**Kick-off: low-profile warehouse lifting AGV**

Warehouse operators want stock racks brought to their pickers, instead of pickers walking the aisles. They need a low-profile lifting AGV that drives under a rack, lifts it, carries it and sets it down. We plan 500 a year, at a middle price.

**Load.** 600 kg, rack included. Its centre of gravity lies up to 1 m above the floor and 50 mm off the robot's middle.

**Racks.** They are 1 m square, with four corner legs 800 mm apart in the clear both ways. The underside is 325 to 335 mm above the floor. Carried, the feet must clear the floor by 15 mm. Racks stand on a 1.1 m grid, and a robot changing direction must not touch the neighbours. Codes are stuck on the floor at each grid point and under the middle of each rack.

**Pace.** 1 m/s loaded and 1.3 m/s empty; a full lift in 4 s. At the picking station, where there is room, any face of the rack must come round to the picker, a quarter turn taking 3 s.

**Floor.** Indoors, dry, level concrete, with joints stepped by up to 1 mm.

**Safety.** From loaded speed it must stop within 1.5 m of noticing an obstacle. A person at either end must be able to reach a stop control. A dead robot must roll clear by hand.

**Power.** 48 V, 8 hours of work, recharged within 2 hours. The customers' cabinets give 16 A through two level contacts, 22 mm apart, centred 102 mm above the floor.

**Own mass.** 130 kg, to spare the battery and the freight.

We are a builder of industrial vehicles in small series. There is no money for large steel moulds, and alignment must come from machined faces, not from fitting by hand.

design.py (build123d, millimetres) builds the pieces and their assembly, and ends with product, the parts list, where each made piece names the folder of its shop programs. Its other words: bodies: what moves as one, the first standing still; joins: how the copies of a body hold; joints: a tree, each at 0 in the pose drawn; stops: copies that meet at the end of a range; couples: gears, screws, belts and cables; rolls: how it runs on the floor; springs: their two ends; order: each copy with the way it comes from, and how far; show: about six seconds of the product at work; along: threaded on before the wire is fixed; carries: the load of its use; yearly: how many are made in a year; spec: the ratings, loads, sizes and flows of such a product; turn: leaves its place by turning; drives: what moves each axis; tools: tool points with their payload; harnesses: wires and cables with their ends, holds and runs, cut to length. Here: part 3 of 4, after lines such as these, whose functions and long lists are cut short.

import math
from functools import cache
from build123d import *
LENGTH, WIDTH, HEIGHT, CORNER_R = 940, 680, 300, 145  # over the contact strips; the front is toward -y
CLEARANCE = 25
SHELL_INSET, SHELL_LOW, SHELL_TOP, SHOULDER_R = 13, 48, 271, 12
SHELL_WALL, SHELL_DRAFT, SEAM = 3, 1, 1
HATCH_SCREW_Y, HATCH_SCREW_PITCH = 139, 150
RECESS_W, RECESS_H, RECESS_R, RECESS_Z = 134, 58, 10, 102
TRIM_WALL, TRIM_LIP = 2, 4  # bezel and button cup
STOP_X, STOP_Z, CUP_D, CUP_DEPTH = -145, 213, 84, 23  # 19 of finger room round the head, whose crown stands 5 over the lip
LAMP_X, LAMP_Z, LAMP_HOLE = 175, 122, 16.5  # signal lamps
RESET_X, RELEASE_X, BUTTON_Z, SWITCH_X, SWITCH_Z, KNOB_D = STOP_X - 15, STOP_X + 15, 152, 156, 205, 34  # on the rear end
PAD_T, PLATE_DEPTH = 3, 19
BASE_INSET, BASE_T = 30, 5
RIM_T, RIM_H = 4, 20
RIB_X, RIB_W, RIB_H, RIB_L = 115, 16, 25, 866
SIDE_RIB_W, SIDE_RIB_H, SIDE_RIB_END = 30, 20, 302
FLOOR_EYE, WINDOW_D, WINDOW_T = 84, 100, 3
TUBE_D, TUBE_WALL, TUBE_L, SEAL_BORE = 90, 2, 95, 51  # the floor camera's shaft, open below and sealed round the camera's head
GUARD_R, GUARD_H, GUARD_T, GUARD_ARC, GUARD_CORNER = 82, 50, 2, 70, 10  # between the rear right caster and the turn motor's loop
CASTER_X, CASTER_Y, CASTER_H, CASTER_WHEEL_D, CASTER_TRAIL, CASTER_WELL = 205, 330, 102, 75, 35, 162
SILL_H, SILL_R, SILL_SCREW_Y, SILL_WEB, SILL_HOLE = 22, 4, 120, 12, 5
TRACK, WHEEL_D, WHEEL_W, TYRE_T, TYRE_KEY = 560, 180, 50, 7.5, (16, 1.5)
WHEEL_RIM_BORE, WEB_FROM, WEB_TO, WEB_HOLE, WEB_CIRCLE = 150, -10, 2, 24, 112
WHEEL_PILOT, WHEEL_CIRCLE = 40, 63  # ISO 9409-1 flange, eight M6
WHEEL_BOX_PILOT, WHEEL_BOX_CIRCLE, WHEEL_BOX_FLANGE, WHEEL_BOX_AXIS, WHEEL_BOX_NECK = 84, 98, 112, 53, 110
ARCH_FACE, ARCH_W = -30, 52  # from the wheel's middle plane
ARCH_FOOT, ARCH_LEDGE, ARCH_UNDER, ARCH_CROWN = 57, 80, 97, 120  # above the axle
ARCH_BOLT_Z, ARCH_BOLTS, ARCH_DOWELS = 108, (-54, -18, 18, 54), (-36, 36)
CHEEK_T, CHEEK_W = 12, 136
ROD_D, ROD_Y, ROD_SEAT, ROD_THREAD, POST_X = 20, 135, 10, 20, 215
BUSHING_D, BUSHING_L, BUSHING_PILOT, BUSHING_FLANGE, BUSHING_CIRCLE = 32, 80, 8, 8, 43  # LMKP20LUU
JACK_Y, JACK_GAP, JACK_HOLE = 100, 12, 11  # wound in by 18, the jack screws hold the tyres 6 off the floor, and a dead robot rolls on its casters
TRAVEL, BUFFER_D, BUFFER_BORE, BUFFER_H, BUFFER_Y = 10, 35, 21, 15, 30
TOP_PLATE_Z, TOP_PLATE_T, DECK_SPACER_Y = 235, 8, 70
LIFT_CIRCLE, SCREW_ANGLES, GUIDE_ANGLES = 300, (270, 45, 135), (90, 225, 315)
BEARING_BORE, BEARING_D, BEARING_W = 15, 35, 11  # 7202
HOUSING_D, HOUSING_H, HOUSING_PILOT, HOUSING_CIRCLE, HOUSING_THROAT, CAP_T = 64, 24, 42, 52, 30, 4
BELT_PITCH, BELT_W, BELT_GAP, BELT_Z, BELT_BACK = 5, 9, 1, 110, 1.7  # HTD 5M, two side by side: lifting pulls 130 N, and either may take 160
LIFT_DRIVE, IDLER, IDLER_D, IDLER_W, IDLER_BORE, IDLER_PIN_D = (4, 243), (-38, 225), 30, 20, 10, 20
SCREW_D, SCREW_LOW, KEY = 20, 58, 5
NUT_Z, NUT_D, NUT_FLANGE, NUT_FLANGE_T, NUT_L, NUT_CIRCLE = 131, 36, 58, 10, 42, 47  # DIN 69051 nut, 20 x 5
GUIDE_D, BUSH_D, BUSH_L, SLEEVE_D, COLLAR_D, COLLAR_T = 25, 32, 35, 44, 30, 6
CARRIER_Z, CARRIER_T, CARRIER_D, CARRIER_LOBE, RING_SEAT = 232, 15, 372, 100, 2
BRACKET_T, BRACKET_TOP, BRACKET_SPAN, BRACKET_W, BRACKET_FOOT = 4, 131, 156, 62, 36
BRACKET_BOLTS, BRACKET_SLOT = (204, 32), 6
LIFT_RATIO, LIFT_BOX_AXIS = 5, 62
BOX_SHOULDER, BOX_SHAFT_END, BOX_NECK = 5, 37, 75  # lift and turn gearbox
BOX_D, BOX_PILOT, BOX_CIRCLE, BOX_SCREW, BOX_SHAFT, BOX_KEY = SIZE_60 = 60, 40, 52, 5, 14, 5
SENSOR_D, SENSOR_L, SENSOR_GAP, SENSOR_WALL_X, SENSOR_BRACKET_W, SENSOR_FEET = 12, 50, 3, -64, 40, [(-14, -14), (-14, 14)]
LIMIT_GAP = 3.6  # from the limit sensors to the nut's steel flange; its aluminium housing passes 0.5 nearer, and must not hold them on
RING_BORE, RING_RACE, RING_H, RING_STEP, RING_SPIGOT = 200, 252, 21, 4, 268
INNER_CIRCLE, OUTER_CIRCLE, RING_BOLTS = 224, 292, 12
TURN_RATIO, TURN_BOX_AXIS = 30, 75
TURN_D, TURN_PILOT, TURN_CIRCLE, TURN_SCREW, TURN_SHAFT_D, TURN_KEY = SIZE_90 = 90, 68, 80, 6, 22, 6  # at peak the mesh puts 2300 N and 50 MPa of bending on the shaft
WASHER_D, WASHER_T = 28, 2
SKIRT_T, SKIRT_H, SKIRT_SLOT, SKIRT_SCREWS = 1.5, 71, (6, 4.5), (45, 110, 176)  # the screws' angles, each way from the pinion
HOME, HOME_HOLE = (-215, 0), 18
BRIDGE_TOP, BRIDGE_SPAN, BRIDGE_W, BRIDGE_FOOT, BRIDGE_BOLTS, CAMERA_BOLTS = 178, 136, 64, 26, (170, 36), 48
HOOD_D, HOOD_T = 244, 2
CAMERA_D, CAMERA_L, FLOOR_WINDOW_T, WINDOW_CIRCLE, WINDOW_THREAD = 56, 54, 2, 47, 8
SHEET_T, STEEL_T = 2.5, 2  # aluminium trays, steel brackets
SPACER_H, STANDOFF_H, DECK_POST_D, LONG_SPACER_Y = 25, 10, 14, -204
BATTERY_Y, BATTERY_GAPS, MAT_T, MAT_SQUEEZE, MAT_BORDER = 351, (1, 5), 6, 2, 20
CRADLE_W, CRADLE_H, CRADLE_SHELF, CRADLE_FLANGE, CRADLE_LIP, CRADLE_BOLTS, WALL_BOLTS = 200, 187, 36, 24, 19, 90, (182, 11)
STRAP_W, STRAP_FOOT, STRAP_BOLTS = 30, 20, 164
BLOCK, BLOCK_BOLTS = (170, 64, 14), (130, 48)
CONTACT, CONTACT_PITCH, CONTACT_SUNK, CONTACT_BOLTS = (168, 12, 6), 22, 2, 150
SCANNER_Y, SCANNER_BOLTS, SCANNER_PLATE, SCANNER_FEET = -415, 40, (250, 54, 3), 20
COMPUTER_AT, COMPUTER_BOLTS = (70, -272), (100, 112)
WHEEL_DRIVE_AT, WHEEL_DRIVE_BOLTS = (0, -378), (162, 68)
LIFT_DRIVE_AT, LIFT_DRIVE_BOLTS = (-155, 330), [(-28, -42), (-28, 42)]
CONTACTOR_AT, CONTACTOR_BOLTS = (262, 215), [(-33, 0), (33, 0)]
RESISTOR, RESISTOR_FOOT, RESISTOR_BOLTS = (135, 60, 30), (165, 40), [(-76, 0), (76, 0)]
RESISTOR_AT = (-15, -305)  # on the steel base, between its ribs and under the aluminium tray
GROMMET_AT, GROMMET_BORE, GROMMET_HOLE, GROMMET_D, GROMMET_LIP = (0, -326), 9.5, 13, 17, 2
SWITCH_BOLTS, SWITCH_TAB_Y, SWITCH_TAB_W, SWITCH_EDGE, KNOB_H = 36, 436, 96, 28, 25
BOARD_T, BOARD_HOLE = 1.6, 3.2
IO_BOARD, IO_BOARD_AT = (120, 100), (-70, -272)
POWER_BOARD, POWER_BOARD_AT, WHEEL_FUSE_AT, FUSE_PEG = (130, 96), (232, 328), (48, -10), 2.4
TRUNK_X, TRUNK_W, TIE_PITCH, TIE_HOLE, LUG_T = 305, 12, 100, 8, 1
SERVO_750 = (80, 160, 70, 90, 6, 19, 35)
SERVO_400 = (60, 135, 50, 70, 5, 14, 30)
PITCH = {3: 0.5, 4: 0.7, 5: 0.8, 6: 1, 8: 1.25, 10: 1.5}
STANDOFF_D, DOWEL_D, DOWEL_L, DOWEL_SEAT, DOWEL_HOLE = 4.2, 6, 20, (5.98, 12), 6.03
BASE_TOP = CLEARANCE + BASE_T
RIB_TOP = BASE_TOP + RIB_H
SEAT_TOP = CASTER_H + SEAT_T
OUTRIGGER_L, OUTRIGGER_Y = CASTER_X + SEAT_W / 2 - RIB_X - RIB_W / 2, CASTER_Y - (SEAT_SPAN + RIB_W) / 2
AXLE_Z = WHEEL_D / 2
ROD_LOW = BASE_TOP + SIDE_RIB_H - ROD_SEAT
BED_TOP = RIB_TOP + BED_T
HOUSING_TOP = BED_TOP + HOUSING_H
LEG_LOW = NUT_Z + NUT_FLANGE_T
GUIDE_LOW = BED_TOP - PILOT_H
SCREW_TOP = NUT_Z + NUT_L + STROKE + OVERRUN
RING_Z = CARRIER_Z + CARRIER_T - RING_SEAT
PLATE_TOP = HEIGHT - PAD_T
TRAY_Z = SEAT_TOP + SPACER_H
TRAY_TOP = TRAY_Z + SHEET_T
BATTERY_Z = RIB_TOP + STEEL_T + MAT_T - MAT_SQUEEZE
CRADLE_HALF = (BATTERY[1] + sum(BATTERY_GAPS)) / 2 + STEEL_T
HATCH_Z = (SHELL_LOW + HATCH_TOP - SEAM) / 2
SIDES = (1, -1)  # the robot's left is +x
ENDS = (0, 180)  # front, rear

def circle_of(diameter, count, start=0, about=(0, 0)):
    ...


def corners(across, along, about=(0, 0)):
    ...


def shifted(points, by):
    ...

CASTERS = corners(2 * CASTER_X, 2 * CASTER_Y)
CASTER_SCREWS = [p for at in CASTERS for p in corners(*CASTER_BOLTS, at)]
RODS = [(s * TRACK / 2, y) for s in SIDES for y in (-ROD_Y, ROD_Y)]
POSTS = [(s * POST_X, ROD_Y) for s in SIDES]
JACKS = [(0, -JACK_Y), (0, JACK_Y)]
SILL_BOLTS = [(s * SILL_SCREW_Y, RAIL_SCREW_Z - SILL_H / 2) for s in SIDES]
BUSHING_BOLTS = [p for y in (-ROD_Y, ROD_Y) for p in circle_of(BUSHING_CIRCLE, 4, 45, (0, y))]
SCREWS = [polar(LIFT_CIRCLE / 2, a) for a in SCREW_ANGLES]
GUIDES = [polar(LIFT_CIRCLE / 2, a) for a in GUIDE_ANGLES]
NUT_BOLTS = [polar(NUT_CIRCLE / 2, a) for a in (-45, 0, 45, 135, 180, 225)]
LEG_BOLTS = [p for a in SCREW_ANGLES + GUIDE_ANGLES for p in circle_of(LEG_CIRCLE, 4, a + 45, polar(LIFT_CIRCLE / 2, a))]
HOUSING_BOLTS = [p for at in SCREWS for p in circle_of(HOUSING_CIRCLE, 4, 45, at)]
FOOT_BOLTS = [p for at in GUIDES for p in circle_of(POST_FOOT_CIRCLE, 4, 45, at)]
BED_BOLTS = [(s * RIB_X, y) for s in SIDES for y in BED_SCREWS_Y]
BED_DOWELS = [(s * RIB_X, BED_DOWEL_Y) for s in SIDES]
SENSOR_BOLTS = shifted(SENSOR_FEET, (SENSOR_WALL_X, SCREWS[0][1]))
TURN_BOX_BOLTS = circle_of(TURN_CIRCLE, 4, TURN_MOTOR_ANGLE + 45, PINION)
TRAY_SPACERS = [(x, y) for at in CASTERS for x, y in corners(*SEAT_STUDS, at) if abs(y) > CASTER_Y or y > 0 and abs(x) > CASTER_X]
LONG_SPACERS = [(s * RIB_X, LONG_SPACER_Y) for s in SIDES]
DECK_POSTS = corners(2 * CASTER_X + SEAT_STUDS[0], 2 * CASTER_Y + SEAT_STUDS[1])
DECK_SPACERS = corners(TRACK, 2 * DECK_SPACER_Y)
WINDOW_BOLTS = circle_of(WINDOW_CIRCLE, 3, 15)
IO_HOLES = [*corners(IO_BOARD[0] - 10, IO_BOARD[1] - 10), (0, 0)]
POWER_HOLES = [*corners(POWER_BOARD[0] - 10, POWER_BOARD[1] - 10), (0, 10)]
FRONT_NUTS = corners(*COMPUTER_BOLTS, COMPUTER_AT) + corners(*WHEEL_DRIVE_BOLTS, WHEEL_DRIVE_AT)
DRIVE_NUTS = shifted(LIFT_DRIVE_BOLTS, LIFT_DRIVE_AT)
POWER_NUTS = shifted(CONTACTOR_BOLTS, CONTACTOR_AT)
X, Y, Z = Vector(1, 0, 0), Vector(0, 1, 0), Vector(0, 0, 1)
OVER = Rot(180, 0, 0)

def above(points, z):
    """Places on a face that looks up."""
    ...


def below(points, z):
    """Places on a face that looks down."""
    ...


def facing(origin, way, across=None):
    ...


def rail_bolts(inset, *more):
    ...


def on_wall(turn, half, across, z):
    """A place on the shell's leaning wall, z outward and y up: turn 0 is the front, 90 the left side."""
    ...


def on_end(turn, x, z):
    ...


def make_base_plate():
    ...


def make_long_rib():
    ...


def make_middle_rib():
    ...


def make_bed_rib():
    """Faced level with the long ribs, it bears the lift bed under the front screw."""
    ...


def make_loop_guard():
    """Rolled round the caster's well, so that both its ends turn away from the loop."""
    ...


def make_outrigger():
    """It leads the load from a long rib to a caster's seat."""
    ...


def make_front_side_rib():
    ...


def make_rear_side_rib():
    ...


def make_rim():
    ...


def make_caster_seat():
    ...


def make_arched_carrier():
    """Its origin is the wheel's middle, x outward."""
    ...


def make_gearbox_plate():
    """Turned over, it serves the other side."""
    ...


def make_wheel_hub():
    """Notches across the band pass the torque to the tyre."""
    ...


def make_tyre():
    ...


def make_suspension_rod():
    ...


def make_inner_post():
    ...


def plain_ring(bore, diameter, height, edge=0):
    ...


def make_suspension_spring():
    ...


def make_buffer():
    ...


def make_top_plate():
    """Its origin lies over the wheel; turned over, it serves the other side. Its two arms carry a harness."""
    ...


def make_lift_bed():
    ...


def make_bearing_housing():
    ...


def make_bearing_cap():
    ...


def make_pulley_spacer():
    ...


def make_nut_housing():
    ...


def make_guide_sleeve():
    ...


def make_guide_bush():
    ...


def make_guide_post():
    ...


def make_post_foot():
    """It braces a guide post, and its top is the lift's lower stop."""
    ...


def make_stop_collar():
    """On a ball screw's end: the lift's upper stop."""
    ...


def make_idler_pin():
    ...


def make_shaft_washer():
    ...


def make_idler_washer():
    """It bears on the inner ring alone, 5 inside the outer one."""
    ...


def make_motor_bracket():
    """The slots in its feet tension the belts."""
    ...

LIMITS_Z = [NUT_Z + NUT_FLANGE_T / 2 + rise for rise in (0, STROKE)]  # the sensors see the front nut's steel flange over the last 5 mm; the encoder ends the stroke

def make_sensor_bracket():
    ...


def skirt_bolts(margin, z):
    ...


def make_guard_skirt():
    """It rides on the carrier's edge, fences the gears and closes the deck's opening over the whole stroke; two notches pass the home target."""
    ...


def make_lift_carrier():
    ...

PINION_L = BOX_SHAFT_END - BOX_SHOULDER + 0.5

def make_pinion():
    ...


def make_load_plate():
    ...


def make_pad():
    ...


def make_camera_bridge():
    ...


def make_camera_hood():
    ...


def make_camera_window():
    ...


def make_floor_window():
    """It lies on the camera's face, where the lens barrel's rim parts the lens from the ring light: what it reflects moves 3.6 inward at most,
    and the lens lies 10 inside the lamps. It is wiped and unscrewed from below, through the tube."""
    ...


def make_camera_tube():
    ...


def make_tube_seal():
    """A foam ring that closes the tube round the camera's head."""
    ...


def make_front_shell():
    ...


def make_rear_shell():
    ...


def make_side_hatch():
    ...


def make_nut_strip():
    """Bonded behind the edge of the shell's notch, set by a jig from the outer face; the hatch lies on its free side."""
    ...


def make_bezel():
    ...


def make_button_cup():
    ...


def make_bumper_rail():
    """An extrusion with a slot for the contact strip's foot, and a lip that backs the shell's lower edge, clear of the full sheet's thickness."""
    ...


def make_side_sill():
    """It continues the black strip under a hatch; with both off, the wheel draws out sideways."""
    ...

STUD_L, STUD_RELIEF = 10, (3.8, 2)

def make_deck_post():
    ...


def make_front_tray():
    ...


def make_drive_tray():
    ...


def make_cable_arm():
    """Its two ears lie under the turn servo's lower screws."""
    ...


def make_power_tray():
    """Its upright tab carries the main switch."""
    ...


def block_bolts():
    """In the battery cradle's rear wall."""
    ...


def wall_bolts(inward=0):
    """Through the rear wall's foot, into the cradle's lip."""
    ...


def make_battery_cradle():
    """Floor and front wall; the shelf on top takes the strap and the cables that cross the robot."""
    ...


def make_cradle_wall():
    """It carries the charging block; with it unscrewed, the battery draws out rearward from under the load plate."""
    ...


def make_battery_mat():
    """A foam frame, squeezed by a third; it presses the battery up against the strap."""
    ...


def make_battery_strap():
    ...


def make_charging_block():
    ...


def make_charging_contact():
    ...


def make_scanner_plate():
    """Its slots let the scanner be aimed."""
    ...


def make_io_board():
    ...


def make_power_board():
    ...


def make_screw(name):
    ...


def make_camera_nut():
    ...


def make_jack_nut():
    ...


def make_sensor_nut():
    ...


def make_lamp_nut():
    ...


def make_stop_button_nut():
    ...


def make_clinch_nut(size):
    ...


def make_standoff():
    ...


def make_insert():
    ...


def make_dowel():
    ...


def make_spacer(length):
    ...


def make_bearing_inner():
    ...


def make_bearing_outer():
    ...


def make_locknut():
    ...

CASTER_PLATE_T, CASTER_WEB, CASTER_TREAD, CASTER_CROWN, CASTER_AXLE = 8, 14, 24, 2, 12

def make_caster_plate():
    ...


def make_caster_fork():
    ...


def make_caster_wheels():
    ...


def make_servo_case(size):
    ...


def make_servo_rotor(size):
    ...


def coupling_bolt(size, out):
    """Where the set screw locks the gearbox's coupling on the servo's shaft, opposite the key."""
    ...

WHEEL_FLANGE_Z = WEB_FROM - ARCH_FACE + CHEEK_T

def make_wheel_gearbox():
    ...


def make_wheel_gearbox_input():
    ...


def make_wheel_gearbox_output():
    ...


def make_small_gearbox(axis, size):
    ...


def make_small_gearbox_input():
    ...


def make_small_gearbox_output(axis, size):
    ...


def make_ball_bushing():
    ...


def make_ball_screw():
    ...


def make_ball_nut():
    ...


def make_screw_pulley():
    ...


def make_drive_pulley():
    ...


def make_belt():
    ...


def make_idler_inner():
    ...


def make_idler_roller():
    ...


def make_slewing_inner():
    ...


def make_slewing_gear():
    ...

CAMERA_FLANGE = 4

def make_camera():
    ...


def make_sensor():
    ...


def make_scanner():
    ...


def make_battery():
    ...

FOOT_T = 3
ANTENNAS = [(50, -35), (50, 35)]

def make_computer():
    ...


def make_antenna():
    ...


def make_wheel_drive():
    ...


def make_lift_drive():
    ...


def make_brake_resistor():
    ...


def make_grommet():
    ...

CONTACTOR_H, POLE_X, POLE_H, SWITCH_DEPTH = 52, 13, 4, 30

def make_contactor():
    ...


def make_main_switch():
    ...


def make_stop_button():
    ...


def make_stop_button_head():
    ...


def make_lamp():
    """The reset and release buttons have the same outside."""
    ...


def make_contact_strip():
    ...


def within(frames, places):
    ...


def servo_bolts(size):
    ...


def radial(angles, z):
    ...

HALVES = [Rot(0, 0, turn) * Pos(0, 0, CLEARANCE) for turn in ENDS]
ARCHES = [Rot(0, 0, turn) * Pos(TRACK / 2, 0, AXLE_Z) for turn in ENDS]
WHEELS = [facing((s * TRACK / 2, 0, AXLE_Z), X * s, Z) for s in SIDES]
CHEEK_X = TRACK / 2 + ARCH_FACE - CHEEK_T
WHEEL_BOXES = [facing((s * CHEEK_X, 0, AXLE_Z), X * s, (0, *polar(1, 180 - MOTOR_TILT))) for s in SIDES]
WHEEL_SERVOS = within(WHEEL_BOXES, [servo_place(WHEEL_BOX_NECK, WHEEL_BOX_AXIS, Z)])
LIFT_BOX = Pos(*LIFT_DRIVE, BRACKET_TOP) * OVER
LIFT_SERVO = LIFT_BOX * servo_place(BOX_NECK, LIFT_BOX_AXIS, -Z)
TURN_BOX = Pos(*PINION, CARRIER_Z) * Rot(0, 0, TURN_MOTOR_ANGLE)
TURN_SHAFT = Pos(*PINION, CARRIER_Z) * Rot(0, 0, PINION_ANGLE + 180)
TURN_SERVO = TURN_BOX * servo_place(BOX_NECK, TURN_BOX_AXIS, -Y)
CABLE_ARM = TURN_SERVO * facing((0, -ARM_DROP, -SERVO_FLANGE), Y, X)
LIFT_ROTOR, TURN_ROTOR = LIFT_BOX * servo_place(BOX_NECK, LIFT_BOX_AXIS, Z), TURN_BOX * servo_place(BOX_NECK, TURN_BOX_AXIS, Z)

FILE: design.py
NUTS = [Pos(*SCREWS[0], NUT_Z), *within(radial(SCREW_ANGLES[1:], NUT_Z), [Rot(0, 0, 90)])]
BEARINGS = [Pos(x, y, HOUSING_TOP - k * BEARING_W) for x, y in SCREWS for k in (2, 1)]
CAMERAS = [Pos(0, 0, BRIDGE_TOP - SHEET_T) * Rot(0, 180, 0), Pos(0, 0, BRIDGE_TOP)]
LIMIT_WALLS = [facing((SENSOR_WALL_X, SCREWS[0][1], z), X, Z) for z in LIMITS_Z]
SENSORS = [*within(LIMIT_WALLS, [Pos(0, 0, -SENSOR_WALL_X - NUT_FLANGE / 2 - LIMIT_GAP)]), Pos(*HOME, PLATE_TOP - PLATE_DEPTH - 0.55 * 5 - SENSOR_GAP)]  # the last under the target's M5 head
HATCHES = [on_wall(turn, WIDTH / 2, 0, HATCH_Z) for turn in (90, 270)]
SILLS = [facing((s * (WIDTH / 2 - BASE_INSET + RIM_T), 0, CLEARANCE + SILL_H / 2), X * s, Y * s) for s in SIDES]
CUPS = [on_end(turn, STOP_X, STOP_Z) for turn in ENDS]
STOP_BUTTONS = within(CUPS, [Pos(0, 0, TRIM_WALL - CUP_DEPTH)])
LAMPS = [on_end(turn, s * LAMP_X, LAMP_Z) for turn in ENDS for s in SIDES]
RESET, RELEASE = on_end(180, RESET_X, BUTTON_Z), on_end(180, RELEASE_X, BUTTON_Z)
CRADLE = Pos(0, BATTERY_Y, RIB_TOP)
BATTERY_AT = Pos(0, BATTERY_Y + (BATTERY_GAPS[0] - BATTERY_GAPS[1]) / 2, BATTERY_Z)
CHARGER = facing((0, BATTERY_Y + CRADLE_HALF, RECESS_Z), Y, X)
SCANNER = Pos(0, SCANNER_Y, RIB_TOP + SCANNER_PLATE[2])
COMPUTER, WHEEL_DRIVE, LIFT_DRIVE_CASE, CONTACTOR = above([COMPUTER_AT, WHEEL_DRIVE_AT, LIFT_DRIVE_AT, CONTACTOR_AT], TRAY_TOP)
SWITCH = facing((SWITCH_X, SWITCH_TAB_Y - SHEET_T, SWITCH_Z), Y, X)
POLES = within([SWITCH * Pos(0, 0, -SWITCH_DEPTH) * OVER, CONTACTOR * Pos(0, 0, CONTACTOR_H)], above([(-POLE_X, 0), (POLE_X, 0)], POLE_H))
BOARD_POSTS = shifted(IO_HOLES, IO_BOARD_AT) + shifted(POWER_HOLES, POWER_BOARD_AT)
STRAP_ENDS = [(0, BATTERY_Y + s * STRAP_BOLTS / 2) for s in SIDES]
TOP_PLATE_TOP = TOP_PLATE_Z + TOP_PLATE_T

# Each kind of screw: its standard name and its places; all come with a locking patch on the thread
SCREW_LIST = {
    "Caster screw": ("ISO4762 M8x16", below(CASTER_SCREWS, CASTER_H - CASTER_PLATE_T)),
    "Rod foot screw": ("ISO7380 M8x25", below(RODS + POSTS, BASE_TOP)),
    "Rod top screw": ("ISO4017 M8x40", above(RODS + POSTS, TOP_PLATE_TOP)),
    "Jack screw": ("ISO4017 M8x110", within(ARCHES, below(JACKS, ARCH_FOOT - JACK_GAP))),
    "Bushing screw": ("ISO4762 M5x20", within(ARCHES, below(BUSHING_BOLTS, ARCH_FOOT - BUSHING_FLANGE))),
    "Arch screw": ("ISO4762 M8x30", within(ARCHES, [facing((ARCH_FACE - CHEEK_T, y, ARCH_BOLT_Z), -X) for y in ARCH_BOLTS])),
    "Wheel gearbox screw": ("ISO4762 M6x25", within(WHEEL_BOXES, above(circle_of(WHEEL_BOX_CIRCLE, 8, 22.5), CHEEK_T))),
    "Wheel servo screw": ("ISO4762 M6x20", within(WHEEL_SERVOS, servo_bolts(SERVO_750))),
    "Wheel screw": ("ISO4762 M6x25", within(WHEELS, above(circle_of(WHEEL_CIRCLE, 8), WEB_TO))),
    "Housing screw": ("ISO10642 M6x25", below(HOUSING_BOLTS, RIB_TOP)),
    "Cap screw": ("ISO7380 M5x16", within(above(SCREWS, HOUSING_TOP), above(circle_of(HOUSING_CIRCLE, 4), CAP_T))),
    "Post screw": ("ISO10642 M8x25", below([*GUIDES, IDLER], RIB_TOP)),
    "Ball nut screw": ("ISO4762 M6x20", within(NUTS, below(NUT_BOLTS, 0))),
    "Collar screw": ("ISO7380 M8x16", above(SCREWS, SCREW_TOP + COLLAR_T)),
    "Foot screw": ("ISO10642 M6x25", below(FOOT_BOLTS, RIB_TOP)),
    "Coupling set screw": ("ISO4026 M5x6", within(WHEEL_SERVOS, [coupling_bolt(SERVO_750, 6)]) + within([LIFT_ROTOR, TURN_ROTOR], [coupling_bolt(SERVO_400, 6)])),
    "Lift gearbox screw": ("ISO4762 M5x16", within([LIFT_BOX], above(circle_of(BOX_CIRCLE, 4, 45), BRACKET_T))),
    "Turn gearbox screw": ("ISO4762 M6x20", above(TURN_BOX_BOLTS, CARRIER_Z + CARRIER_T - 6.5)),
    "Small servo screw": ("ISO4762 M5x20", within([LIFT_SERVO], servo_bolts(SERVO_400)) + [TURN_SERVO * p * Pos(0, 0, STEEL_T * (p.position.Y < 0)) for p in servo_bolts(SERVO_400)]),
    "Shaft screw": ("ISO7380 M5x12", [*within([LIFT_BOX, TURN_SHAFT], [Pos(0, 0, BOX_SHOULDER + PINION_L + WASHER_T)]), Pos(*IDLER, BELT_Z + IDLER_W / 2 + WASHER_T)]),

    "Bracket screw": ("ISO4762 M6x16", above(corners(*BRACKET_BOLTS, LIFT_DRIVE), BED_TOP + BRACKET_T + 1.6)),
    "Bed screw": ("ISO4762 M8x25", above(BED_BOLTS, BED_TOP)),
    "Bridge screw": ("ISO4762 M5x12", above(corners(*BRIDGE_BOLTS), BED_TOP + SHEET_T) + above(SENSOR_BOLTS, BED_TOP + STEEL_T)),
    "Camera screw": ("ISO4762 M4x16", above(corners(CAMERA_BOLTS, CAMERA_BOLTS), BRIDGE_TOP + CAMERA_FLANGE)),
    "Window screw": ("ISO7380 M3x8", within(CAMERAS[:1], above(WINDOW_BOLTS, CAMERA_L + FLOOR_WINDOW_T))),
    "Carrier screw": ("ISO4762 M6x20", above(LEG_BOLTS, CARRIER_Z + CARRIER_T - 6.5)),
    "Skirt screw": ("ISO7380 M4x8", skirt_bolts(SKIRT_T, CARRIER_Z + CARRIER_T / 2)),
    "Ring screw": ("ISO4762 M8x25", above(circle_of(INNER_CIRCLE, RING_BOLTS), RING_Z + RING_H - 8.5)),
    "Hood screw": ("ISO7380 M4x10", above(circle_of(INNER_CIRCLE, 4, 45), RING_Z + RING_H + HOOD_T)),
    "Plate screw": ("ISO10642 M8x40", above(circle_of(OUTER_CIRCLE, RING_BOLTS), PLATE_TOP)),
    "Home target screw": ("ISO7380 M5x8", below([HOME], PLATE_TOP - PLATE_DEPTH)),
    "Scanner screw": ("ISO7380 M3x8", below(corners(SCANNER_BOLTS, SCANNER_BOLTS, (0, SCANNER_Y)), RIB_TOP)),
    "Rib screw": ("ISO7380 M5x12", above(corners(2 * RIB_X, SCANNER_FEET, (0, SCANNER_Y)), RIB_TOP + SCANNER_PLATE[2]) + above(corners(2 * RIB_X, CRADLE_BOLTS, (0, BATTERY_Y)), RIB_TOP + STEEL_T)),
    "Block screw": ("ISO7380 M4x16", within([CHARGER], above(corners(*BLOCK_BOLTS), BLOCK[2] - CONTACT_SUNK))),
    "Wall screw": ("ISO7380 M4x6", within([CRADLE], wall_bolts())),
    "Contact screw": ("ISO7380 M5x12", [CHARGER * Pos(x, y, BLOCK[2] - CONTACT_SUNK + CONTACT[2] + LUG_T * (x > 0)) for x, y in corners(CONTACT_BOLTS, CONTACT_PITCH)]),
    "Strap screw": ("ISO7380 M5x8", above(STRAP_ENDS, RIB_TOP + CRADLE_H + STEEL_T)),
    "Tray screw": ("ISO7380 M5x12", above([p for p in TRAY_SPACERS if p not in DECK_POSTS] + LONG_SPACERS, TRAY_TOP)),
    "Unit screw": ("ISO7380 M4x8", above(FRONT_NUTS + DRIVE_NUTS + POWER_NUTS, TRAY_TOP + FOOT_T)),
    "Resistor screw": ("ISO7380 M5x8", above(shifted(RESISTOR_BOLTS, RESISTOR_AT), BASE_TOP + FOOT_T)),
    "Switch screw": ("ISO7380 M4x10", within([SWITCH], above(corners(SWITCH_BOLTS, SWITCH_BOLTS), SHEET_T))),
    "Terminal screw": ("ISO7380 M5x8", within(POLES, [Pos(0, 0, LUG_T)])),
    "Board screw": ("ISO7380 M3x8", above(BOARD_POSTS, TRAY_Z + STANDOFF_H + BOARD_T)),
    "Rail screw": ("ISO7380 M4x6", within(HALVES, rail_bolts(BASE_INSET - RIM_T - 2))),
    "Sill screw": ("ISO7380 M4x16", within(SILLS, above(SILL_BOLTS, SILL_WEB))),
    "Deck screw": ("ISO7380 M5x12", above(DECK_POSTS + DECK_SPACERS, SHELL_TOP)),
    "Hatch screw": ("ISO7380 M5x10", within(HATCHES, above(corners(2 * HATCH_SCREW_Y, HATCH_SCREW_PITCH), 0))),
}

AT = {
    "Base plate": [Pos(0, 0, CLEARANCE)],
    "Long rib": [Pos(s * RIB_X, 0, BASE_TOP) for s in SIDES],
    "Middle rib": [Pos(0, y, BASE_TOP) for y in (ROD_Y, OUTRIGGER_Y, -OUTRIGGER_Y)],
    "Bed rib": above(SCREWS[:1], BASE_TOP),
    "Loop guard": [Pos(*CASTERS[3], BASE_TOP) * Rot(0, 0, 180 - GUARD_ARC / 2)],
    "Outrigger": above(corners(2 * RIB_X + RIB_W + OUTRIGGER_L, 2 * OUTRIGGER_Y), BASE_TOP),
    "Front side rib": [Pos(s * (RIB_X + RIB_W / 2), -ROD_Y, BASE_TOP) * Rot(0, 0, turn) for s, turn in zip(SIDES, ENDS)],
    "Rear side rib": [Pos(s * (RIB_X + RIB_W / 2), ROD_Y, BASE_TOP) * Rot(0, 0, turn) for s, turn in zip(SIDES, ENDS)],
    "Rim": HALVES,
    "Caster seat": above(CASTERS, SEAT_TOP),
    "Caster plate": above(CASTERS, CASTER_H),
    "Caster fork": above(CASTERS, CASTER_H),
    "Caster wheels": [facing((x, y + CASTER_TRAIL, CASTER_WHEEL_D / 2), X) for x, y in CASTERS],
    "Suspension rod": above(RODS, ROD_LOW),
    "Inner post": above(POSTS, ROD_LOW),
    "Buffer": above(RODS, BASE_TOP + SIDE_RIB_H) + within(ARCHES, above([(0, -BUFFER_Y), (0, BUFFER_Y)], ARCH_CROWN)),
    "Arched carrier": ARCHES,
    "Ball bushing": above(RODS, AXLE_Z + ARCH_FOOT),
    "Arch dowel": within(ARCHES, [facing((ARCH_FACE + DOWEL_L / 2, y, ARCH_BOLT_Z), -X) for y in ARCH_DOWELS]),
    "Gearbox plate": [facing((s * (CHEEK_X + CHEEK_T / 2), 0, AXLE_Z), X, Y) for s in SIDES],
    "Wheel gearbox": WHEEL_BOXES,
    "Wheel gearbox input": WHEEL_SERVOS,
    "Wheel gearbox output": within(WHEELS, [Pos(0, 0, ARCH_FACE - CHEEK_T)]),
    "Wheel servo": WHEEL_SERVOS,
    "Wheel servo rotor": WHEEL_SERVOS,
    "Wheel hub": WHEELS,
    "Tyre": WHEELS,
    "Suspension spring": above(RODS, AXLE_Z + ARCH_LEDGE),
    "Top plate": [facing((s * TRACK / 2, 0, TOP_PLATE_Z + TOP_PLATE_T / 2), Z * s, X * s) for s in SIDES],
    "Jack nut": within(ARCHES, below(JACKS, TOP_PLATE_Z - AXLE_Z)),
    "Lift bed": [Pos(0, 0, RIB_TOP)],
    "Bed dowel": above(BED_DOWELS, RIB_TOP - DOWEL_L / 2),
    "Bearing housing": above(SCREWS, BED_TOP),
    "Bearing outer ring": BEARINGS,
    "Bearing inner ring": BEARINGS,
    "Bearing cap": above(SCREWS, HOUSING_TOP),
    "Locknut": above(SCREWS, HOUSING_TOP - 2 * BEARING_W),
    "Pulley spacer": above(SCREWS, HOUSING_TOP),
    "Screw pulley": above(SCREWS, BELT_Z),
    "Ball screw": above(SCREWS, SCREW_LOW),
    "Ball nut": NUTS,
    "Nut housing": within(NUTS, [Pos(0, 0, NUT_FLANGE_T)]),
    "Guide post": above(GUIDES, GUIDE_LOW),
    "Post foot": above(GUIDES, BED_TOP),
    "Guide sleeve": radial(GUIDE_ANGLES, LEG_LOW),
    "Guide bush": above(GUIDES, LEG_LOW),
    "Stop collar": above(SCREWS, SCREW_TOP),
    "Idler pin": above([IDLER], GUIDE_LOW),
    "Idler inner ring": above([IDLER], BELT_Z),
    "Idler roller": above([IDLER], BELT_Z),
    "Idler washer": above([IDLER], BELT_Z + IDLER_W / 2),
    "Shaft washer": within(SCREW_LIST["Shaft screw"][1][:2], [Pos(0, 0, -WASHER_T)]),
    "Motor bracket": above([LIFT_DRIVE], BED_TOP),
    "Bracket washer": above(corners(*BRACKET_BOLTS, LIFT_DRIVE), BED_TOP + BRACKET_T),
    "Lift gearbox": [LIFT_BOX],
    "Lift gearbox input": [LIFT_ROTOR],
    "Lift gearbox output": [LIFT_BOX],
    "Lift servo": [LIFT_SERVO],
    "Lift servo rotor": [LIFT_ROTOR],
    "Drive pulley": [LIFT_BOX * Pos(0, 0, BOX_SHOULDER + PINION_L / 2)],
    "Belt": [Pos(0, 0, BELT_Z + s * (BELT_W + BELT_GAP) / 2) for s in SIDES],
    "Sensor bracket": [Pos(SENSOR_WALL_X, SCREWS[0][1], BED_TOP)],
    "Proximity sensor": SENSORS,
    "Sensor nut": [*within(LIMIT_WALLS, [Pos(), Pos(0, 0, -STEEL_T) * OVER]), Pos(*HOME, TOP_PLATE_TOP), Pos(*HOME, TOP_PLATE_Z) * OVER],
    "Camera bridge": [Pos(0, 0, BED_TOP)],
    "Camera": CAMERAS,
    "Camera nut": below(corners(CAMERA_BOLTS, CAMERA_BOLTS), BRIDGE_TOP - SHEET_T - CAMERA_FLANGE),
    "Camera window": [Pos(0, 0, RING_Z + RING_H - WINDOW_T)],
    "Floor window": [CAMERAS[0] * Pos(0, 0, CAMERA_L)],
    "Camera tube": [Pos(0, 0, BASE_TOP)],
    "Tube seal": [Pos(0, 0, BASE_TOP + TUBE_L)],
    "Lift carrier": [Pos(0, 0, CARRIER_Z)],
    "Guard skirt": [Pos(0, 0, CARRIER_Z + CARRIER_T / 2)],
    "Turn gearbox": [TURN_BOX],
    "Turn gearbox input": [TURN_ROTOR],
    "Turn gearbox output": [TURN_SHAFT],
    "Turn servo": [TURN_SERVO],
    "Turn servo rotor": [TURN_ROTOR],
    "Cable arm": [CABLE_ARM],
    "Pinion": [TURN_SHAFT * Pos(0, 0, BOX_SHOULDER)],
    "Slewing inner ring": [Pos(0, 0, RING_Z)],
    "Slewing gear ring": [Pos(0, 0, RING_Z)],
    "Camera hood": [Pos(0, 0, RING_Z + RING_H)],
    "Load plate": [Pos(0, 0, PLATE_TOP)],
    "Pad": [Pos(0, 0, PLATE_TOP)],
    "Scanner plate": [Pos(0, SCANNER_Y, RIB_TOP)],
    "Laser scanner": [SCANNER],
    "Battery cradle": [CRADLE],
    "Cradle wall": [CRADLE],
    "Battery mat": [CRADLE * Pos(0, 0, STEEL_T)],
    "Battery": [BATTERY_AT],
    "Battery strap": [CRADLE * Pos(0, 0, CRADLE_H) * Rot(0, 0, 90)],
    "Strap nut": below(STRAP_ENDS, RIB_TOP + CRADLE_H - STEEL_T),
    "Block nut": [CRADLE * bolt * Pos(0, 0, -STEEL_T) * OVER for bolt in block_bolts() + wall_bolts(STEEL_T)],
    "Charging block": [CHARGER],
    "Block insert": within([CHARGER], above(corners(CONTACT_BOLTS, CONTACT_PITCH), BLOCK[2] - CONTACT_SUNK)),
    "Charging contact": within([CHARGER], above([(0, -CONTACT_PITCH / 2), (0, CONTACT_PITCH / 2)], BLOCK[2] - CONTACT_SUNK)),
    "Spacer": above(TRAY_SPACERS, SEAT_TOP) + above(DECK_SPACERS, TOP_PLATE_TOP),
    "Long spacer": above(LONG_SPACERS, RIB_TOP),
    "Front tray": [Pos(0, 0, TRAY_Z)],
    "Drive tray": [Pos(0, 0, TRAY_Z)],
    "Power tray": [Pos(0, 0, TRAY_Z)],
    "Tray nut": below(FRONT_NUTS + DRIVE_NUTS + POWER_NUTS, TRAY_Z),
    "Standoff": above(BOARD_POSTS, TRAY_Z),
    "IO board": above([IO_BOARD_AT], TRAY_Z + STANDOFF_H),
    "Power board": above([POWER_BOARD_AT], TRAY_Z + STANDOFF_H),
    "Computer": [COMPUTER],
    "Antenna": within([COMPUTER], above(ANTENNAS, 45)),
    "Wheel drive": [WHEEL_DRIVE],
    "Brake resistor": above([RESISTOR_AT], BASE_TOP),
    "Grommet": above([GROMMET_AT], TRAY_Z),
    "Lift drive": [LIFT_DRIVE_CASE],
    "Contactor": [CONTACTOR],
    "Main switch": [SWITCH],
    "Deck post": above(DECK_POSTS, TRAY_TOP),
    "Bumper rail": HALVES,
    "Contact strip": HALVES,
    "Side sill": SILLS,
    "Front shell": [Pos()],
    "Rear shell": [Pos()],
    "Bezel": [on_end(turn, 0, RECESS_Z) for turn in ENDS],
    "Button cup": CUPS,
    "Stop button": STOP_BUTTONS,
    "Stop button head": STOP_BUTTONS,
    "Stop button nut": within(CUPS, [Pos(0, 0, -CUP_DEPTH) * OVER]),
    "Signal lamp": LAMPS,
    "Reset button": [RESET],
    "Release button": [RELEASE],
    "Lamp nut": within([*LAMPS, RESET, RELEASE], [Pos(0, 0, -SHELL_WALL) * OVER]),
    "Nut strip": within(HATCHES, [Rot(0, 0, turn) * Pos(HATCH_SCREW_Y, 0, -SHELL_WALL) for turn in ENDS]),
    "Side hatch": HATCHES,
    **{name: places for name, (_, places) in SCREW_LIST.items()},
}

if __name__ == "__main__":
    assembly = Compound(children=[
        *[place * make_base_plate() for place in AT["Base plate"]],  # Base plate
        *[place * make_long_rib() for place in AT["Long rib"]],  # Long rib
        *[place * make_middle_rib() for place in AT["Middle rib"]],  # Middle rib
        *[place * make_bed_rib() for place in AT["Bed rib"]],  # Bed rib
        *[place * make_outrigger() for place in AT["Outrigger"]],  # Outrigger
        *[place * make_front_side_rib() for place in AT["Front side rib"]],  # Front side rib
        *[place * make_rear_side_rib() for place in AT["Rear side rib"]],  # Rear side rib
        *[place * make_rim() for place in AT["Rim"]],  # Rim
        *[place * make_caster_seat() for place in AT["Caster seat"]],  # Caster seat
        *[place * make_loop_guard() for place in AT["Loop guard"]],  # Loop guard
        *[place * make_caster_plate() for place in AT["Caster plate"]],  # Caster plate
        *[place * make_caster_fork() for place in AT["Caster fork"]],  # Caster fork
        *[place * make_caster_wheels() for place in AT["Caster wheels"]],  # Caster wheels
        *[place * make_suspension_rod() for place in AT["Suspension rod"]],  # Suspension rod
        *[place * make_inner_post() for place in AT["Inner post"]],  # Inner post
        *[place * make_buffer() for place in AT["Buffer"]],  # Buffer
        *[place * make_arched_carrier() for place in AT["Arched carrier"]],  # Arched carrier
        *[place * make_ball_bushing() for place in AT["Ball bushing"]],  # Ball bushing
        *[place * make_dowel() for place in AT["Arch dowel"]],  # Arch dowel
        *[place * make_gearbox_plate() for place in AT["Gearbox plate"]],  # Gearbox plate
        *[place * make_wheel_gearbox() for place in AT["Wheel gearbox"]],  # Wheel gearbox
        *[place * make_wheel_gearbox_input() for place in AT["Wheel gearbox input"]],  # Wheel gearbox input
        *[place * make_wheel_gearbox_output() for place in AT["Wheel gearbox output"]],  # Wheel gearbox output
        *[place * make_servo_case(SERVO_750) for place in AT["Wheel servo"]],  # Wheel servo
        *[place * make_servo_rotor(SERVO_750) for place in AT["Wheel servo rotor"]],  # Wheel servo rotor
        *[place * make_wheel_hub() for place in AT["Wheel hub"]],  # Wheel hub
        *[place * make_tyre() for place in AT["Tyre"]],  # Tyre
        *[place * make_suspension_spring() for place in AT["Suspension spring"]],  # Suspension spring
        *[place * make_top_plate() for place in AT["Top plate"]],  # Top plate
        *[place * make_jack_nut() for place in AT["Jack nut"]],  # Jack nut
        *[place * make_lift_bed() for place in AT["Lift bed"]],  # Lift bed
        *[place * make_dowel() for place in AT["Bed dowel"]],  # Bed dowel
        *[place * make_bearing_housing() for place in AT["Bearing housing"]],  # Bearing housing
        *[place * make_bearing_outer() for place in AT["Bearing outer ring"]],  # Bearing outer ring
        *[place * make_bearing_inner() for place in AT["Bearing inner ring"]],  # Bearing inner ring
        *[place * make_bearing_cap() for place in AT["Bearing cap"]],  # Bearing cap
        *[place * make_locknut() for place in AT["Locknut"]],  # Locknut
        *[place * make_pulley_spacer() for place in AT["Pulley spacer"]],  # Pulley spacer
        *[place * make_screw_pulley() for place in AT["Screw pulley"]],  # Screw pulley
        *[place * make_ball_screw() for place in AT["Ball screw"]],  # Ball screw
        *[place * make_ball_nut() for place in AT["Ball nut"]],  # Ball nut
        *[place * make_nut_housing() for place in AT["Nut housing"]],  # Nut housing
        *[place * make_guide_post() for place in AT["Guide post"]],  # Guide post
        *[place * make_post_foot() for place in AT["Post foot"]],  # Post foot
        *[place * make_guide_sleeve() for place in AT["Guide sleeve"]],  # Guide sleeve
        *[place * make_guide_bush() for place in AT["Guide bush"]],  # Guide bush
        *[place * make_stop_collar() for place in AT["Stop collar"]],  # Stop collar
        *[place * make_idler_pin() for place in AT["Idler pin"]],  # Idler pin
        *[place * make_idler_inner() for place in AT["Idler inner ring"]],  # Idler inner ring
        *[place * make_idler_roller() for place in AT["Idler roller"]],  # Idler roller
        *[place * make_idler_washer() for place in AT["Idler washer"]],  # Idler washer
        *[place * make_shaft_washer() for place in AT["Shaft washer"]],  # Shaft washer
        *[place * make_motor_bracket() for place in AT["Motor bracket"]],  # Motor bracket
        *[place * plain_ring(6.4, 12, 1.6) for place in AT["Bracket washer"]],  # Bracket washer
        *[place * make_small_gearbox(LIFT_BOX_AXIS, SIZE_60) for place in AT["Lift gearbox"]],  # Lift gearbox
        *[place * make_small_gearbox_input() for place in AT["Lift gearbox input"]],  # Lift gearbox input
        *[place * make_small_gearbox_output(LIFT_BOX_AXIS, SIZE_60) for place in AT["Lift gearbox output"]],  # Lift gearbox output
        *[place * make_servo_case(SERVO_400) for place in AT["Lift servo"]],  # Lift servo
        *[place * make_servo_rotor(SERVO_400) for place in AT["Lift servo rotor"]],  # Lift servo rotor
        *[place * make_drive_pulley() for place in AT["Drive pulley"]],  # Drive pulley
        *[place * make_belt() for place in AT["Belt"]],  # Belt
        *[place * make_sensor_bracket() for place in AT["Sensor bracket"]],  # Sensor bracket
        *[place * make_sensor() for place in AT["Proximity sensor"]],  # Proximity sensor
        *[place * make_sensor_nut() for place in AT["Sensor nut"]],  # Sensor nut
        *[place * make_camera_bridge() for place in AT["Camera bridge"]],  # Camera bridge
        *[place * make_camera() for place in AT["Camera"]],  # Camera
        *[place * make_camera_nut() for place in AT["Camera nut"]],  # Camera nut
        *[place * make_camera_window() for place in AT["Camera window"]],  # Camera window
        *[place * make_floor_window() for place in AT["Floor window"]],  # Floor window
        *[place * make_camera_tube() for place in AT["Camera tube"]],  # Camera tube
        *[place * make_tube_seal() for place in AT["Tube seal"]],  # Tube seal
        *[place * make_lift_carrier() for place in AT["Lift carrier"]],  # Lift carrier
        *[place * make_guard_skirt() for place in AT["Guard skirt"]],  # Guard skirt
        *[place * make_small_gearbox(TURN_BOX_AXIS, SIZE_90) for place in AT["Turn gearbox"]],  # Turn gearbox
        *[place * make_small_gearbox_input() for place in AT["Turn gearbox input"]],  # Turn gearbox input
        *[place * make_small_gearbox_output(TURN_BOX_AXIS, SIZE_90) for place in AT["Turn gearbox output"]],  # Turn gearbox output
        *[place * make_servo_case(SERVO_400) for place in AT["Turn servo"]],  # Turn servo
        *[place * make_servo_rotor(SERVO_400) for place in AT["Turn servo rotor"]],  # Turn servo rotor
        *[place * make_cable_arm() for place in AT["Cable arm"]],  # Cable arm
        *[place * make_pinion() for place in AT["Pinion"]],  # Pinion
        *[place * make_slewing_inner() for place in AT["Slewing inner ring"]],  # Slewing inner ring
        *[place * make_slewing_gear() for place in AT["Slewing gear ring"]],  # Slewing gear ring
        *[place * make_camera_hood() for place in AT["Camera hood"]],  # Camera hood
        *[place * make_load_plate() for place in AT["Load plate"]],  # Load plate
        *[place * make_pad() for place in AT["Pad"]],  # Pad
        *[place * make_scanner_plate() for place in AT["Scanner plate"]],  # Scanner plate
        *[place * make_scanner() for place in AT["Laser scanner"]],  # Laser scanner
        *[place * make_battery_cradle() for place in AT["Battery cradle"]],  # Battery cradle
        *[place * make_cradle_wall() for place in AT["Cradle wall"]],  # Cradle wall
        *[place * make_battery_mat() for place in AT["Battery mat"]],  # Battery mat
        *[place * make_battery() for place in AT["Battery"]],  # Battery
        *[place * make_battery_strap() for place in AT["Battery strap"]],  # Battery strap
        *[place * make_clinch_nut(5) for place in AT["Strap nut"]],  # Strap nut
        *[place * make_clinch_nut(4) for place in AT["Block nut"]],  # Block nut
        *[place * make_charging_block() for place in AT["Charging block"]],  # Charging block
        *[place * make_insert() for place in AT["Block insert"]],  # Block insert
        *[place * make_charging_contact() for place in AT["Charging contact"]],  # Charging contact
        *[place * make_spacer(SPACER_H) for place in AT["Spacer"]],  # Spacer
        *[place * make_spacer(TRAY_Z - RIB_TOP) for place in AT["Long spacer"]],  # Long spacer
        *[place * make_front_tray() for place in AT["Front tray"]],  # Front tray
        *[place * make_drive_tray() for place in AT["Drive tray"]],  # Drive tray
        *[place * make_power_tray() for place in AT["Power tray"]],  # Power tray
        *[place * make_clinch_nut(4) for place in AT["Tray nut"]],  # Tray nut
        *[place * make_standoff() for place in AT["Standoff"]],  # Standoff
        *[place * make_io_board() for place in AT["IO board"]],  # IO board
        *[place * make_power_board() for place in AT["Power board"]],  # Power board
        *[place * make_computer() for place in AT["Computer"]],  # Computer
        *[place * make_antenna() for place in AT["Antenna"]],  # Antenna
        *[place * make_wheel_drive() for place in AT["Wheel drive"]],  # Wheel drive
        *[place * make_brake_resistor() for place in AT["Brake resistor"]],  # Brake resistor
        *[place * make_grommet() for place in AT["Grommet"]],  # Grommet
        *[place * make_lift_drive() for place in AT["Lift drive"]],  # Lift drive
        *[place * make_contactor() for place in AT["Contactor"]],  # Contactor
        *[place * make_main_switch() for place in AT["Main switch"]],  # Main switch
        *[place * make_deck_post() for place in AT["Deck post"]],  # Deck post
        *[place * make_bumper_rail() for place in AT["Bumper rail"]],  # Bumper rail
        *[place * make_contact_strip() for place in AT["Contact strip"]],  # Contact strip
        *[place * make_side_sill() for place in AT["Side sill"]],  # Side sill
        *[place * make_front_shell() for place in AT["Front shell"]],  # Front shell
        *[place * make_rear_shell() for place in AT["Rear shell"]],  # Rear shell
        *[place * make_bezel() for place in AT["Bezel"]],  # Bezel
        *[place * make_button_cup() for place in AT["Button cup"]],  # Button cup
        *[place * make_stop_button() for place in AT["Stop button"]],  # Stop button
        *[place * make_stop_button_head() for place in AT["Stop button head"]],  # Stop button head
        *[place * make_stop_button_nut() for place in AT["Stop button nut"]],  # Stop button nut
        *[place * make_lamp() for place in AT["Signal lamp"]],  # Signal lamp
        *[place * make_lamp() for place in AT["Reset button"]],  # Reset button
        *[place * make_lamp() for place in AT["Release button"]],  # Release button
        *[place * make_lamp_nut() for place in AT["Lamp nut"]],  # Lamp nut
        *[place * make_nut_strip() for place in AT["Nut strip"]],  # Nut strip
        *[place * make_side_hatch() for place in AT["Side hatch"]],  # Side hatch
        *[place * make_screw(SCREW_LIST["Caster screw"][0]) for place in AT["Caster screw"]],  # Caster screw
        *[place * make_screw(SCREW_LIST["Rod foot screw"][0]) for place in AT["Rod foot screw"]],  # Rod foot screw
        *[place * make_screw(SCREW_LIST["Rod top screw"][0]) for place in AT["Rod top screw"]],  # Rod top screw
        *[place * make_screw(SCREW_LIST["Jack screw"][0]) for place in AT["Jack screw"]],  # Jack screw
        *[place * make_screw(SCREW_LIST["Bushing screw"][0]) for place in AT["Bushing screw"]],  # Bushing screw
        *[place * make_screw(SCREW_LIST["Arch screw"][0]) for place in AT["Arch screw"]],  # Arch screw
        *[place * make_screw(SCREW_LIST["Wheel gearbox screw"][0]) for place in AT["Wheel gearbox screw"]],  # Wheel gearbox screw
        *[place * make_screw(SCREW_LIST["Wheel servo screw"][0]) for place in AT["Wheel servo screw"]],  # Wheel servo screw
        *[place * make_screw(SCREW_LIST["Wheel screw"][0]) for place in AT["Wheel screw"]],  # Wheel screw
        *[place * make_screw(SCREW_LIST["Housing screw"][0]) for place in AT["Housing screw"]],  # Housing screw
        *[place * make_screw(SCREW_LIST["Cap screw"][0]) for place in AT["Cap screw"]],  # Cap screw
        *[place * make_screw(SCREW_LIST["Post screw"][0]) for place in AT["Post screw"]],  # Post screw
        *[place * make_screw(SCREW_LIST["Ball nut screw"][0]) for place in AT["Ball nut screw"]],  # Ball nut screw
        *[place * make_screw(SCREW_LIST["Collar screw"][0]) for place in AT["Collar screw"]],  # Collar screw
        *[place * make_screw(SCREW_LIST["Foot screw"][0]) for place in AT["Foot screw"]],  # Foot screw
        *[place * make_screw(SCREW_LIST["Coupling set screw"][0]) for place in AT["Coupling set screw"]],  # Coupling set screw
        *[place * make_screw(SCREW_LIST["Lift gearbox screw"][0]) for place in AT["Lift gearbox screw"]],  # Lift gearbox screw
        *[place * make_screw(SCREW_LIST["Turn gearbox screw"][0]) for place in AT["Turn gearbox screw"]],  # Turn gearbox screw

        *[place * make_screw(SCREW_LIST["Small servo screw"][0]) for place in AT["Small servo screw"]],  # Small servo screw
        *[place * make_screw(SCREW_LIST["Shaft screw"][0]) for place in AT["Shaft screw"]],  # Shaft screw
        *[place * make_screw(SCREW_LIST["Bracket screw"][0]) for place in AT["Bracket screw"]],  # Bracket screw
        *[place * make_screw(SCREW_LIST["Bed screw"][0]) for place in AT["Bed screw"]],  # Bed screw
        *[place * make_screw(SCREW_LIST["Bridge screw"][0]) for place in AT["Bridge screw"]],  # Bridge screw
        *[place * make_screw(SCREW_LIST["Camera screw"][0]) for place in AT["Camera screw"]],  # Camera screw
        *[place * make_screw(SCREW_LIST["Window screw"][0]) for place in AT["Window screw"]],  # Window screw
        *[place * make_screw(SCREW_LIST["Carrier screw"][0]) for place in AT["Carrier screw"]],  # Carrier screw
        *[place * make_screw(SCREW_LIST["Skirt screw"][0]) for place in AT["Skirt screw"]],  # Skirt screw
        *[place * make_screw(SCREW_LIST["Ring screw"][0]) for place in AT["Ring screw"]],  # Ring screw
        *[place * make_screw(SCREW_LIST["Hood screw"][0]) for place in AT["Hood screw"]],  # Hood screw
        *[place * make_screw(SCREW_LIST["Plate screw"][0]) for place in AT["Plate screw"]],  # Plate screw
        *[place * make_screw(SCREW_LIST["Home target screw"][0]) for place in AT["Home target screw"]],  # Home target screw
        *[place * make_screw(SCREW_LIST["Scanner screw"][0]) for place in AT["Scanner screw"]],  # Scanner screw
        *[place * make_screw(SCREW_LIST["Rib screw"][0]) for place in AT["Rib screw"]],  # Rib screw
        *[place * make_screw(SCREW_LIST["Block screw"][0]) for place in AT["Block screw"]],  # Block screw
        *[place * make_screw(SCREW_LIST["Wall screw"][0]) for place in AT["Wall screw"]],  # Wall screw
        *[place * make_screw(SCREW_LIST["Contact screw"][0]) for place in AT["Contact screw"]],  # Contact screw
        *[place * make_screw(SCREW_LIST["Strap screw"][0]) for place in AT["Strap screw"]],  # Strap screw
        *[place * make_screw(SCREW_LIST["Tray screw"][0]) for place in AT["Tray screw"]],  # Tray screw
        *[place * make_screw(SCREW_LIST["Unit screw"][0]) for place in AT["Unit screw"]],  # Unit screw
        *[place * make_screw(SCREW_LIST["Resistor screw"][0]) for place in AT["Resistor screw"]],  # Resistor screw
        *[place * make_screw(SCREW_LIST["Switch screw"][0]) for place in AT["Switch screw"]],  # Switch screw
        *[place * make_screw(SCREW_LIST["Terminal screw"][0]) for place in AT["Terminal screw"]],  # Terminal screw
        *[place * make_screw(SCREW_LIST["Board screw"][0]) for place in AT["Board screw"]],  # Board screw
        *[place * make_screw(SCREW_LIST["Rail screw"][0]) for place in AT["Rail screw"]],  # Rail screw
        *[place * make_screw(SCREW_LIST["Sill screw"][0]) for place in AT["Sill screw"]],  # Sill screw
        *[place * make_screw(SCREW_LIST["Deck screw"][0]) for place in AT["Deck screw"]],  # Deck screw
        *[place * make_screw(SCREW_LIST["Hatch screw"][0]) for place in AT["Hatch screw"]],  # Hatch screw
    ])


# ================================================================ list of pieces
def made(name, material, finish, **more):
    return {name: {"folder": name.lower().replace(" ", "_"), "material": material, "finish": finish, **more}}


def bought(what, material, finish, grams, threads=()):
    return {"bought": what, "material": material, "finish": finish, "grams": grams, **({"threads": list(threads)} if threads else {})}


def threads(places, size, depth, pitch=None, male=False):
    return [{"male": male, "d": size, "pitch": pitch or PITCH[size], "from": list(p.position), "to": list((p * Pos(0, 0, -depth)).position)} for p in places]


def adapter_threads(size, neck, axis):
    return threads(within([facing((neck, 0, -axis), X, Z)], above(circle_of(size[3], 4, 45), 0)), size[4], 15)


def pole_threads(face):
    return threads(within([face], above([(-POLE_X, 0), (POLE_X, 0)], POLE_H)), 5, 10)


def spacer(length, grams):
    return bought(f"hexagon spacer M5 x {length}, male and female", "steel", "zinc steel", grams, threads([Pos(0, 0, length)], 5, 12) + threads([Pos()], 5, 8, male=True))


def small_gearmotor(name, ratio, axis, size, rating, grams, output_grams):
    box = f"right-angle planetary gearbox size {size[0]}, {ratio}:1, {rating}, sealed, with keyed shaft"
    servo = "brushless servo motor 48 V 400 W, 1.27 N m at 3000 rpm, with 24 V holding brake and multi-turn encoder"
    return {f"{name} gearbox": bought(box, "aluminium", "aluminium", grams, threads(above(circle_of(size[2], 4, 45), 0), size[3], 14) + adapter_threads(SERVO_400, BOX_NECK, axis)),
            f"{name} gearbox input": bought(box, "steel", "steel", 160, threads([coupling_bolt(SERVO_400, 7)], 5, 7)),
            f"{name} gearbox output": bought(box, "steel", "steel", output_grams, threads([Pos(0, 0, BOX_SHAFT_END)], 5, 12)),
            f"{name} servo": bought(servo, "aluminium", "black paint", 1250),
            f"{name} servo rotor": bought(servo, "steel", "steel", 400)}


STEEL, STRONG_STEEL, ALUMINIUM, SHEET = "mild steel S235", "structural steel S355", "aluminium 6061-T6", "aluminium 5052-H32"
FRAME_PAINT, ORANGE = "dark grey paint", "#e8650f paint"
CASTER = "twin-wheel swivel castor 75 mm, 102 high, 300 kg, crowned antistatic polyurethane"
WHEEL_BOX = "right-angle bevel planetary gearbox size 90, 20:1, flange output in paired taper roller bearings, sealed"
WHEEL_SERVO = "brushless servo motor 48 V 750 W, 2.4 N m at 3000 rpm, with 24 V holding brake and 2500-line encoder"
SCREW_SET = "ball screw 20 x 5 with flanged nut and wipers, ends machined, keyed and tapped"
THRUST_BEARING = "angular contact ball bearing 7202 B 2RS, 15 x 35 x 11"
IDLER_UNIT = "belt idler, two sealed ball bearings with a 2 mm spacer between, 10 x 30 x 20"
SLEWING_RING = "four-point slewing ring bearing, bore 200, 130 hardened teeth module 2.5, sealed"
STOP_UNIT = "emergency stop button 22 mm, head 40, twist to release, two NC contacts 24 V 3 A"

PIECES = {
    **made("Base plate", STEEL, FRAME_PAINT),
    **made("Long rib", STRONG_STEEL, FRAME_PAINT),
    **made("Middle rib", STEEL, FRAME_PAINT),
    **made("Bed rib", STRONG_STEEL, FRAME_PAINT),
    **made("Outrigger", STEEL, FRAME_PAINT),
    **made("Front side rib", STEEL, FRAME_PAINT),
    **made("Rear side rib", STEEL, FRAME_PAINT),
    **made("Rim", STEEL, FRAME_PAINT),
    **made("Caster seat", STEEL, FRAME_PAINT),
    **made("Loop guard", STEEL, FRAME_PAINT),
    **made("Suspension rod", "hardened shaft steel", "steel"),
    **made("Inner post", ALUMINIUM, "aluminium"),
    **made("Buffer", "TPU", "#c9a227 rubber"),
    **made("Arched carrier", ALUMINIUM, "aluminium"),
    **made("Gearbox plate", ALUMINIUM, "aluminium"),
    **made("Wheel hub", ALUMINIUM, "aluminium"),
    **made("Tyre", "TPU", "black rubber"),  # 95 Shore A, moulded round the primed hub
    **made("Suspension spring", "spring steel", "blackened steel"),
    **made("Top plate", ALUMINIUM, "aluminium"),
    **made("Lift bed", ALUMINIUM, "aluminium"),
    **made("Bearing housing", ALUMINIUM, "aluminium"),
    **made("Bearing cap", STEEL, "zinc steel"),
    **made("Pulley spacer", "free-cutting steel 11SMnPb30", "blackened steel"),
    **made("Nut housing", ALUMINIUM, "aluminium"),
    **made("Guide post", "hardened shaft steel", "steel"),
    **made("Post foot", ALUMINIUM, "aluminium"),
    **made("Guide sleeve", ALUMINIUM, "aluminium"),
    **made("Guide bush", "phosphor bronze", "bronze"),
    **made("Stop collar", STRONG_STEEL, "zinc steel"),
    **made("Idler pin", "free-cutting steel 11SMnPb30", "blackened steel"),
    **made("Idler washer", STEEL, "zinc steel"),
    **made("Shaft washer", STEEL, "zinc steel"),
    **made("Motor bracket", STEEL, "zinc steel"),
    **made("Sensor bracket", STEEL, "zinc steel"),
    **made("Camera bridge", SHEET, "aluminium"),
    **made("Camera window", "acrylic", "clear"),
    **made("Floor window", "acrylic", "clear"),
    **made("Camera tube", "aluminium 6063-T6", "black anodised aluminium"),
    **made("Tube seal", "foam", "black rubber"),
    **made("Lift carrier", ALUMINIUM, "aluminium"),
    **made("Guard skirt", SHEET, "black anodised aluminium"),
    **made("Pinion", "alloy steel 42CrMo4", "steel"),
    **made("Cable arm", STEEL, "zinc steel"),
    **made("Camera hood", SHEET, "black paint"),
    **made("Load plate", "aluminium A356", "black paint"),  # the foundry delivers it as T6
    **made("Pad", "rubber NBR", "#2b2c2f rubber"),
    **made("Scanner plate", STEEL, "black paint"),
    **made("Battery cradle", STEEL, FRAME_PAINT),
    **made("Cradle wall", STEEL, FRAME_PAINT),
    **made("Battery mat", "foam", "black rubber"),  # closed-cell EPDM
    **made("Battery strap", STEEL, "zinc steel"),
    **made("Charging block", "phenolic laminate", "black plastic"),
    **made("Charging contact", "copper", "silver"),
    **made("Front tray", SHEET, "aluminium"),
    **made("Drive tray", SHEET, "aluminium"),
    **made("Power tray", SHEET, "aluminium"),
    **made("IO board", "FR4", "green"),
    **made("Power board", "FR4", "green"),
    **made("Deck post", "free-cutting steel 11SMnPb30", "blackened steel", threads=threads([Pos(0, 0, -STUD_RELIEF[1])], 5, STUD_L - STUD_RELIEF[1], male=True)),
    **made("Bumper rail", "aluminium 6063-T6", "black anodised aluminium"),
    **made("Side sill", "acetal (POM)", "black plastic"),
    **made("Front shell", "ABS", ORANGE),
    **made("Rear shell", "ABS", ORANGE),
    **made("Bezel", "ABS", "black plastic"),
    **made("Button cup", "ABS", "#d8560c plastic"),
    **made("Nut strip", ALUMINIUM, "aluminium"),
    **made("Side hatch", SHEET, "#c9c8bd paint"),
    "Caster plate": bought(CASTER, "steel", "zinc steel", 550),
    "Caster fork": bought(CASTER, "steel", "zinc steel", 650),
    "Caster wheels": bought(CASTER, "polyurethane on aluminium", "black plastic", 450),
    "Ball bushing": bought("pilot-flanged linear ball bushing LMKP20LUU, 20 x 32 x 80", "steel", "steel", 260),
    "Wheel gearbox": bought(WHEEL_BOX, "aluminium", "aluminium", 1900, threads(above(circle_of(WHEEL_BOX_CIRCLE, 8, 22.5), 0), 6, 14) + adapter_threads(SERVO_750, WHEEL_BOX_NECK, WHEEL_BOX_AXIS)),
    "Wheel gearbox input": bought(WHEEL_BOX, "steel", "steel", 400, threads([coupling_bolt(SERVO_750, 7)], 5, 7)),
    "Wheel gearbox output": bought(WHEEL_BOX, "steel", "steel", 1800, threads(above(circle_of(WHEEL_CIRCLE, 8), WHEEL_FLANGE_Z), 6, 16)),
    "Wheel servo": bought(WHEEL_SERVO, "aluminium", "black paint", 2350),
    "Wheel servo rotor": bought(WHEEL_SERVO, "steel", "steel", 950),
    **small_gearmotor("Lift", LIFT_RATIO, LIFT_BOX_AXIS, SIZE_60, "24 N m, 600 N radial", 900, 440),
    **small_gearmotor("Turn", TURN_RATIO, TURN_BOX_AXIS, SIZE_90, "75 N m, 2400 N radial", 2100, 900),
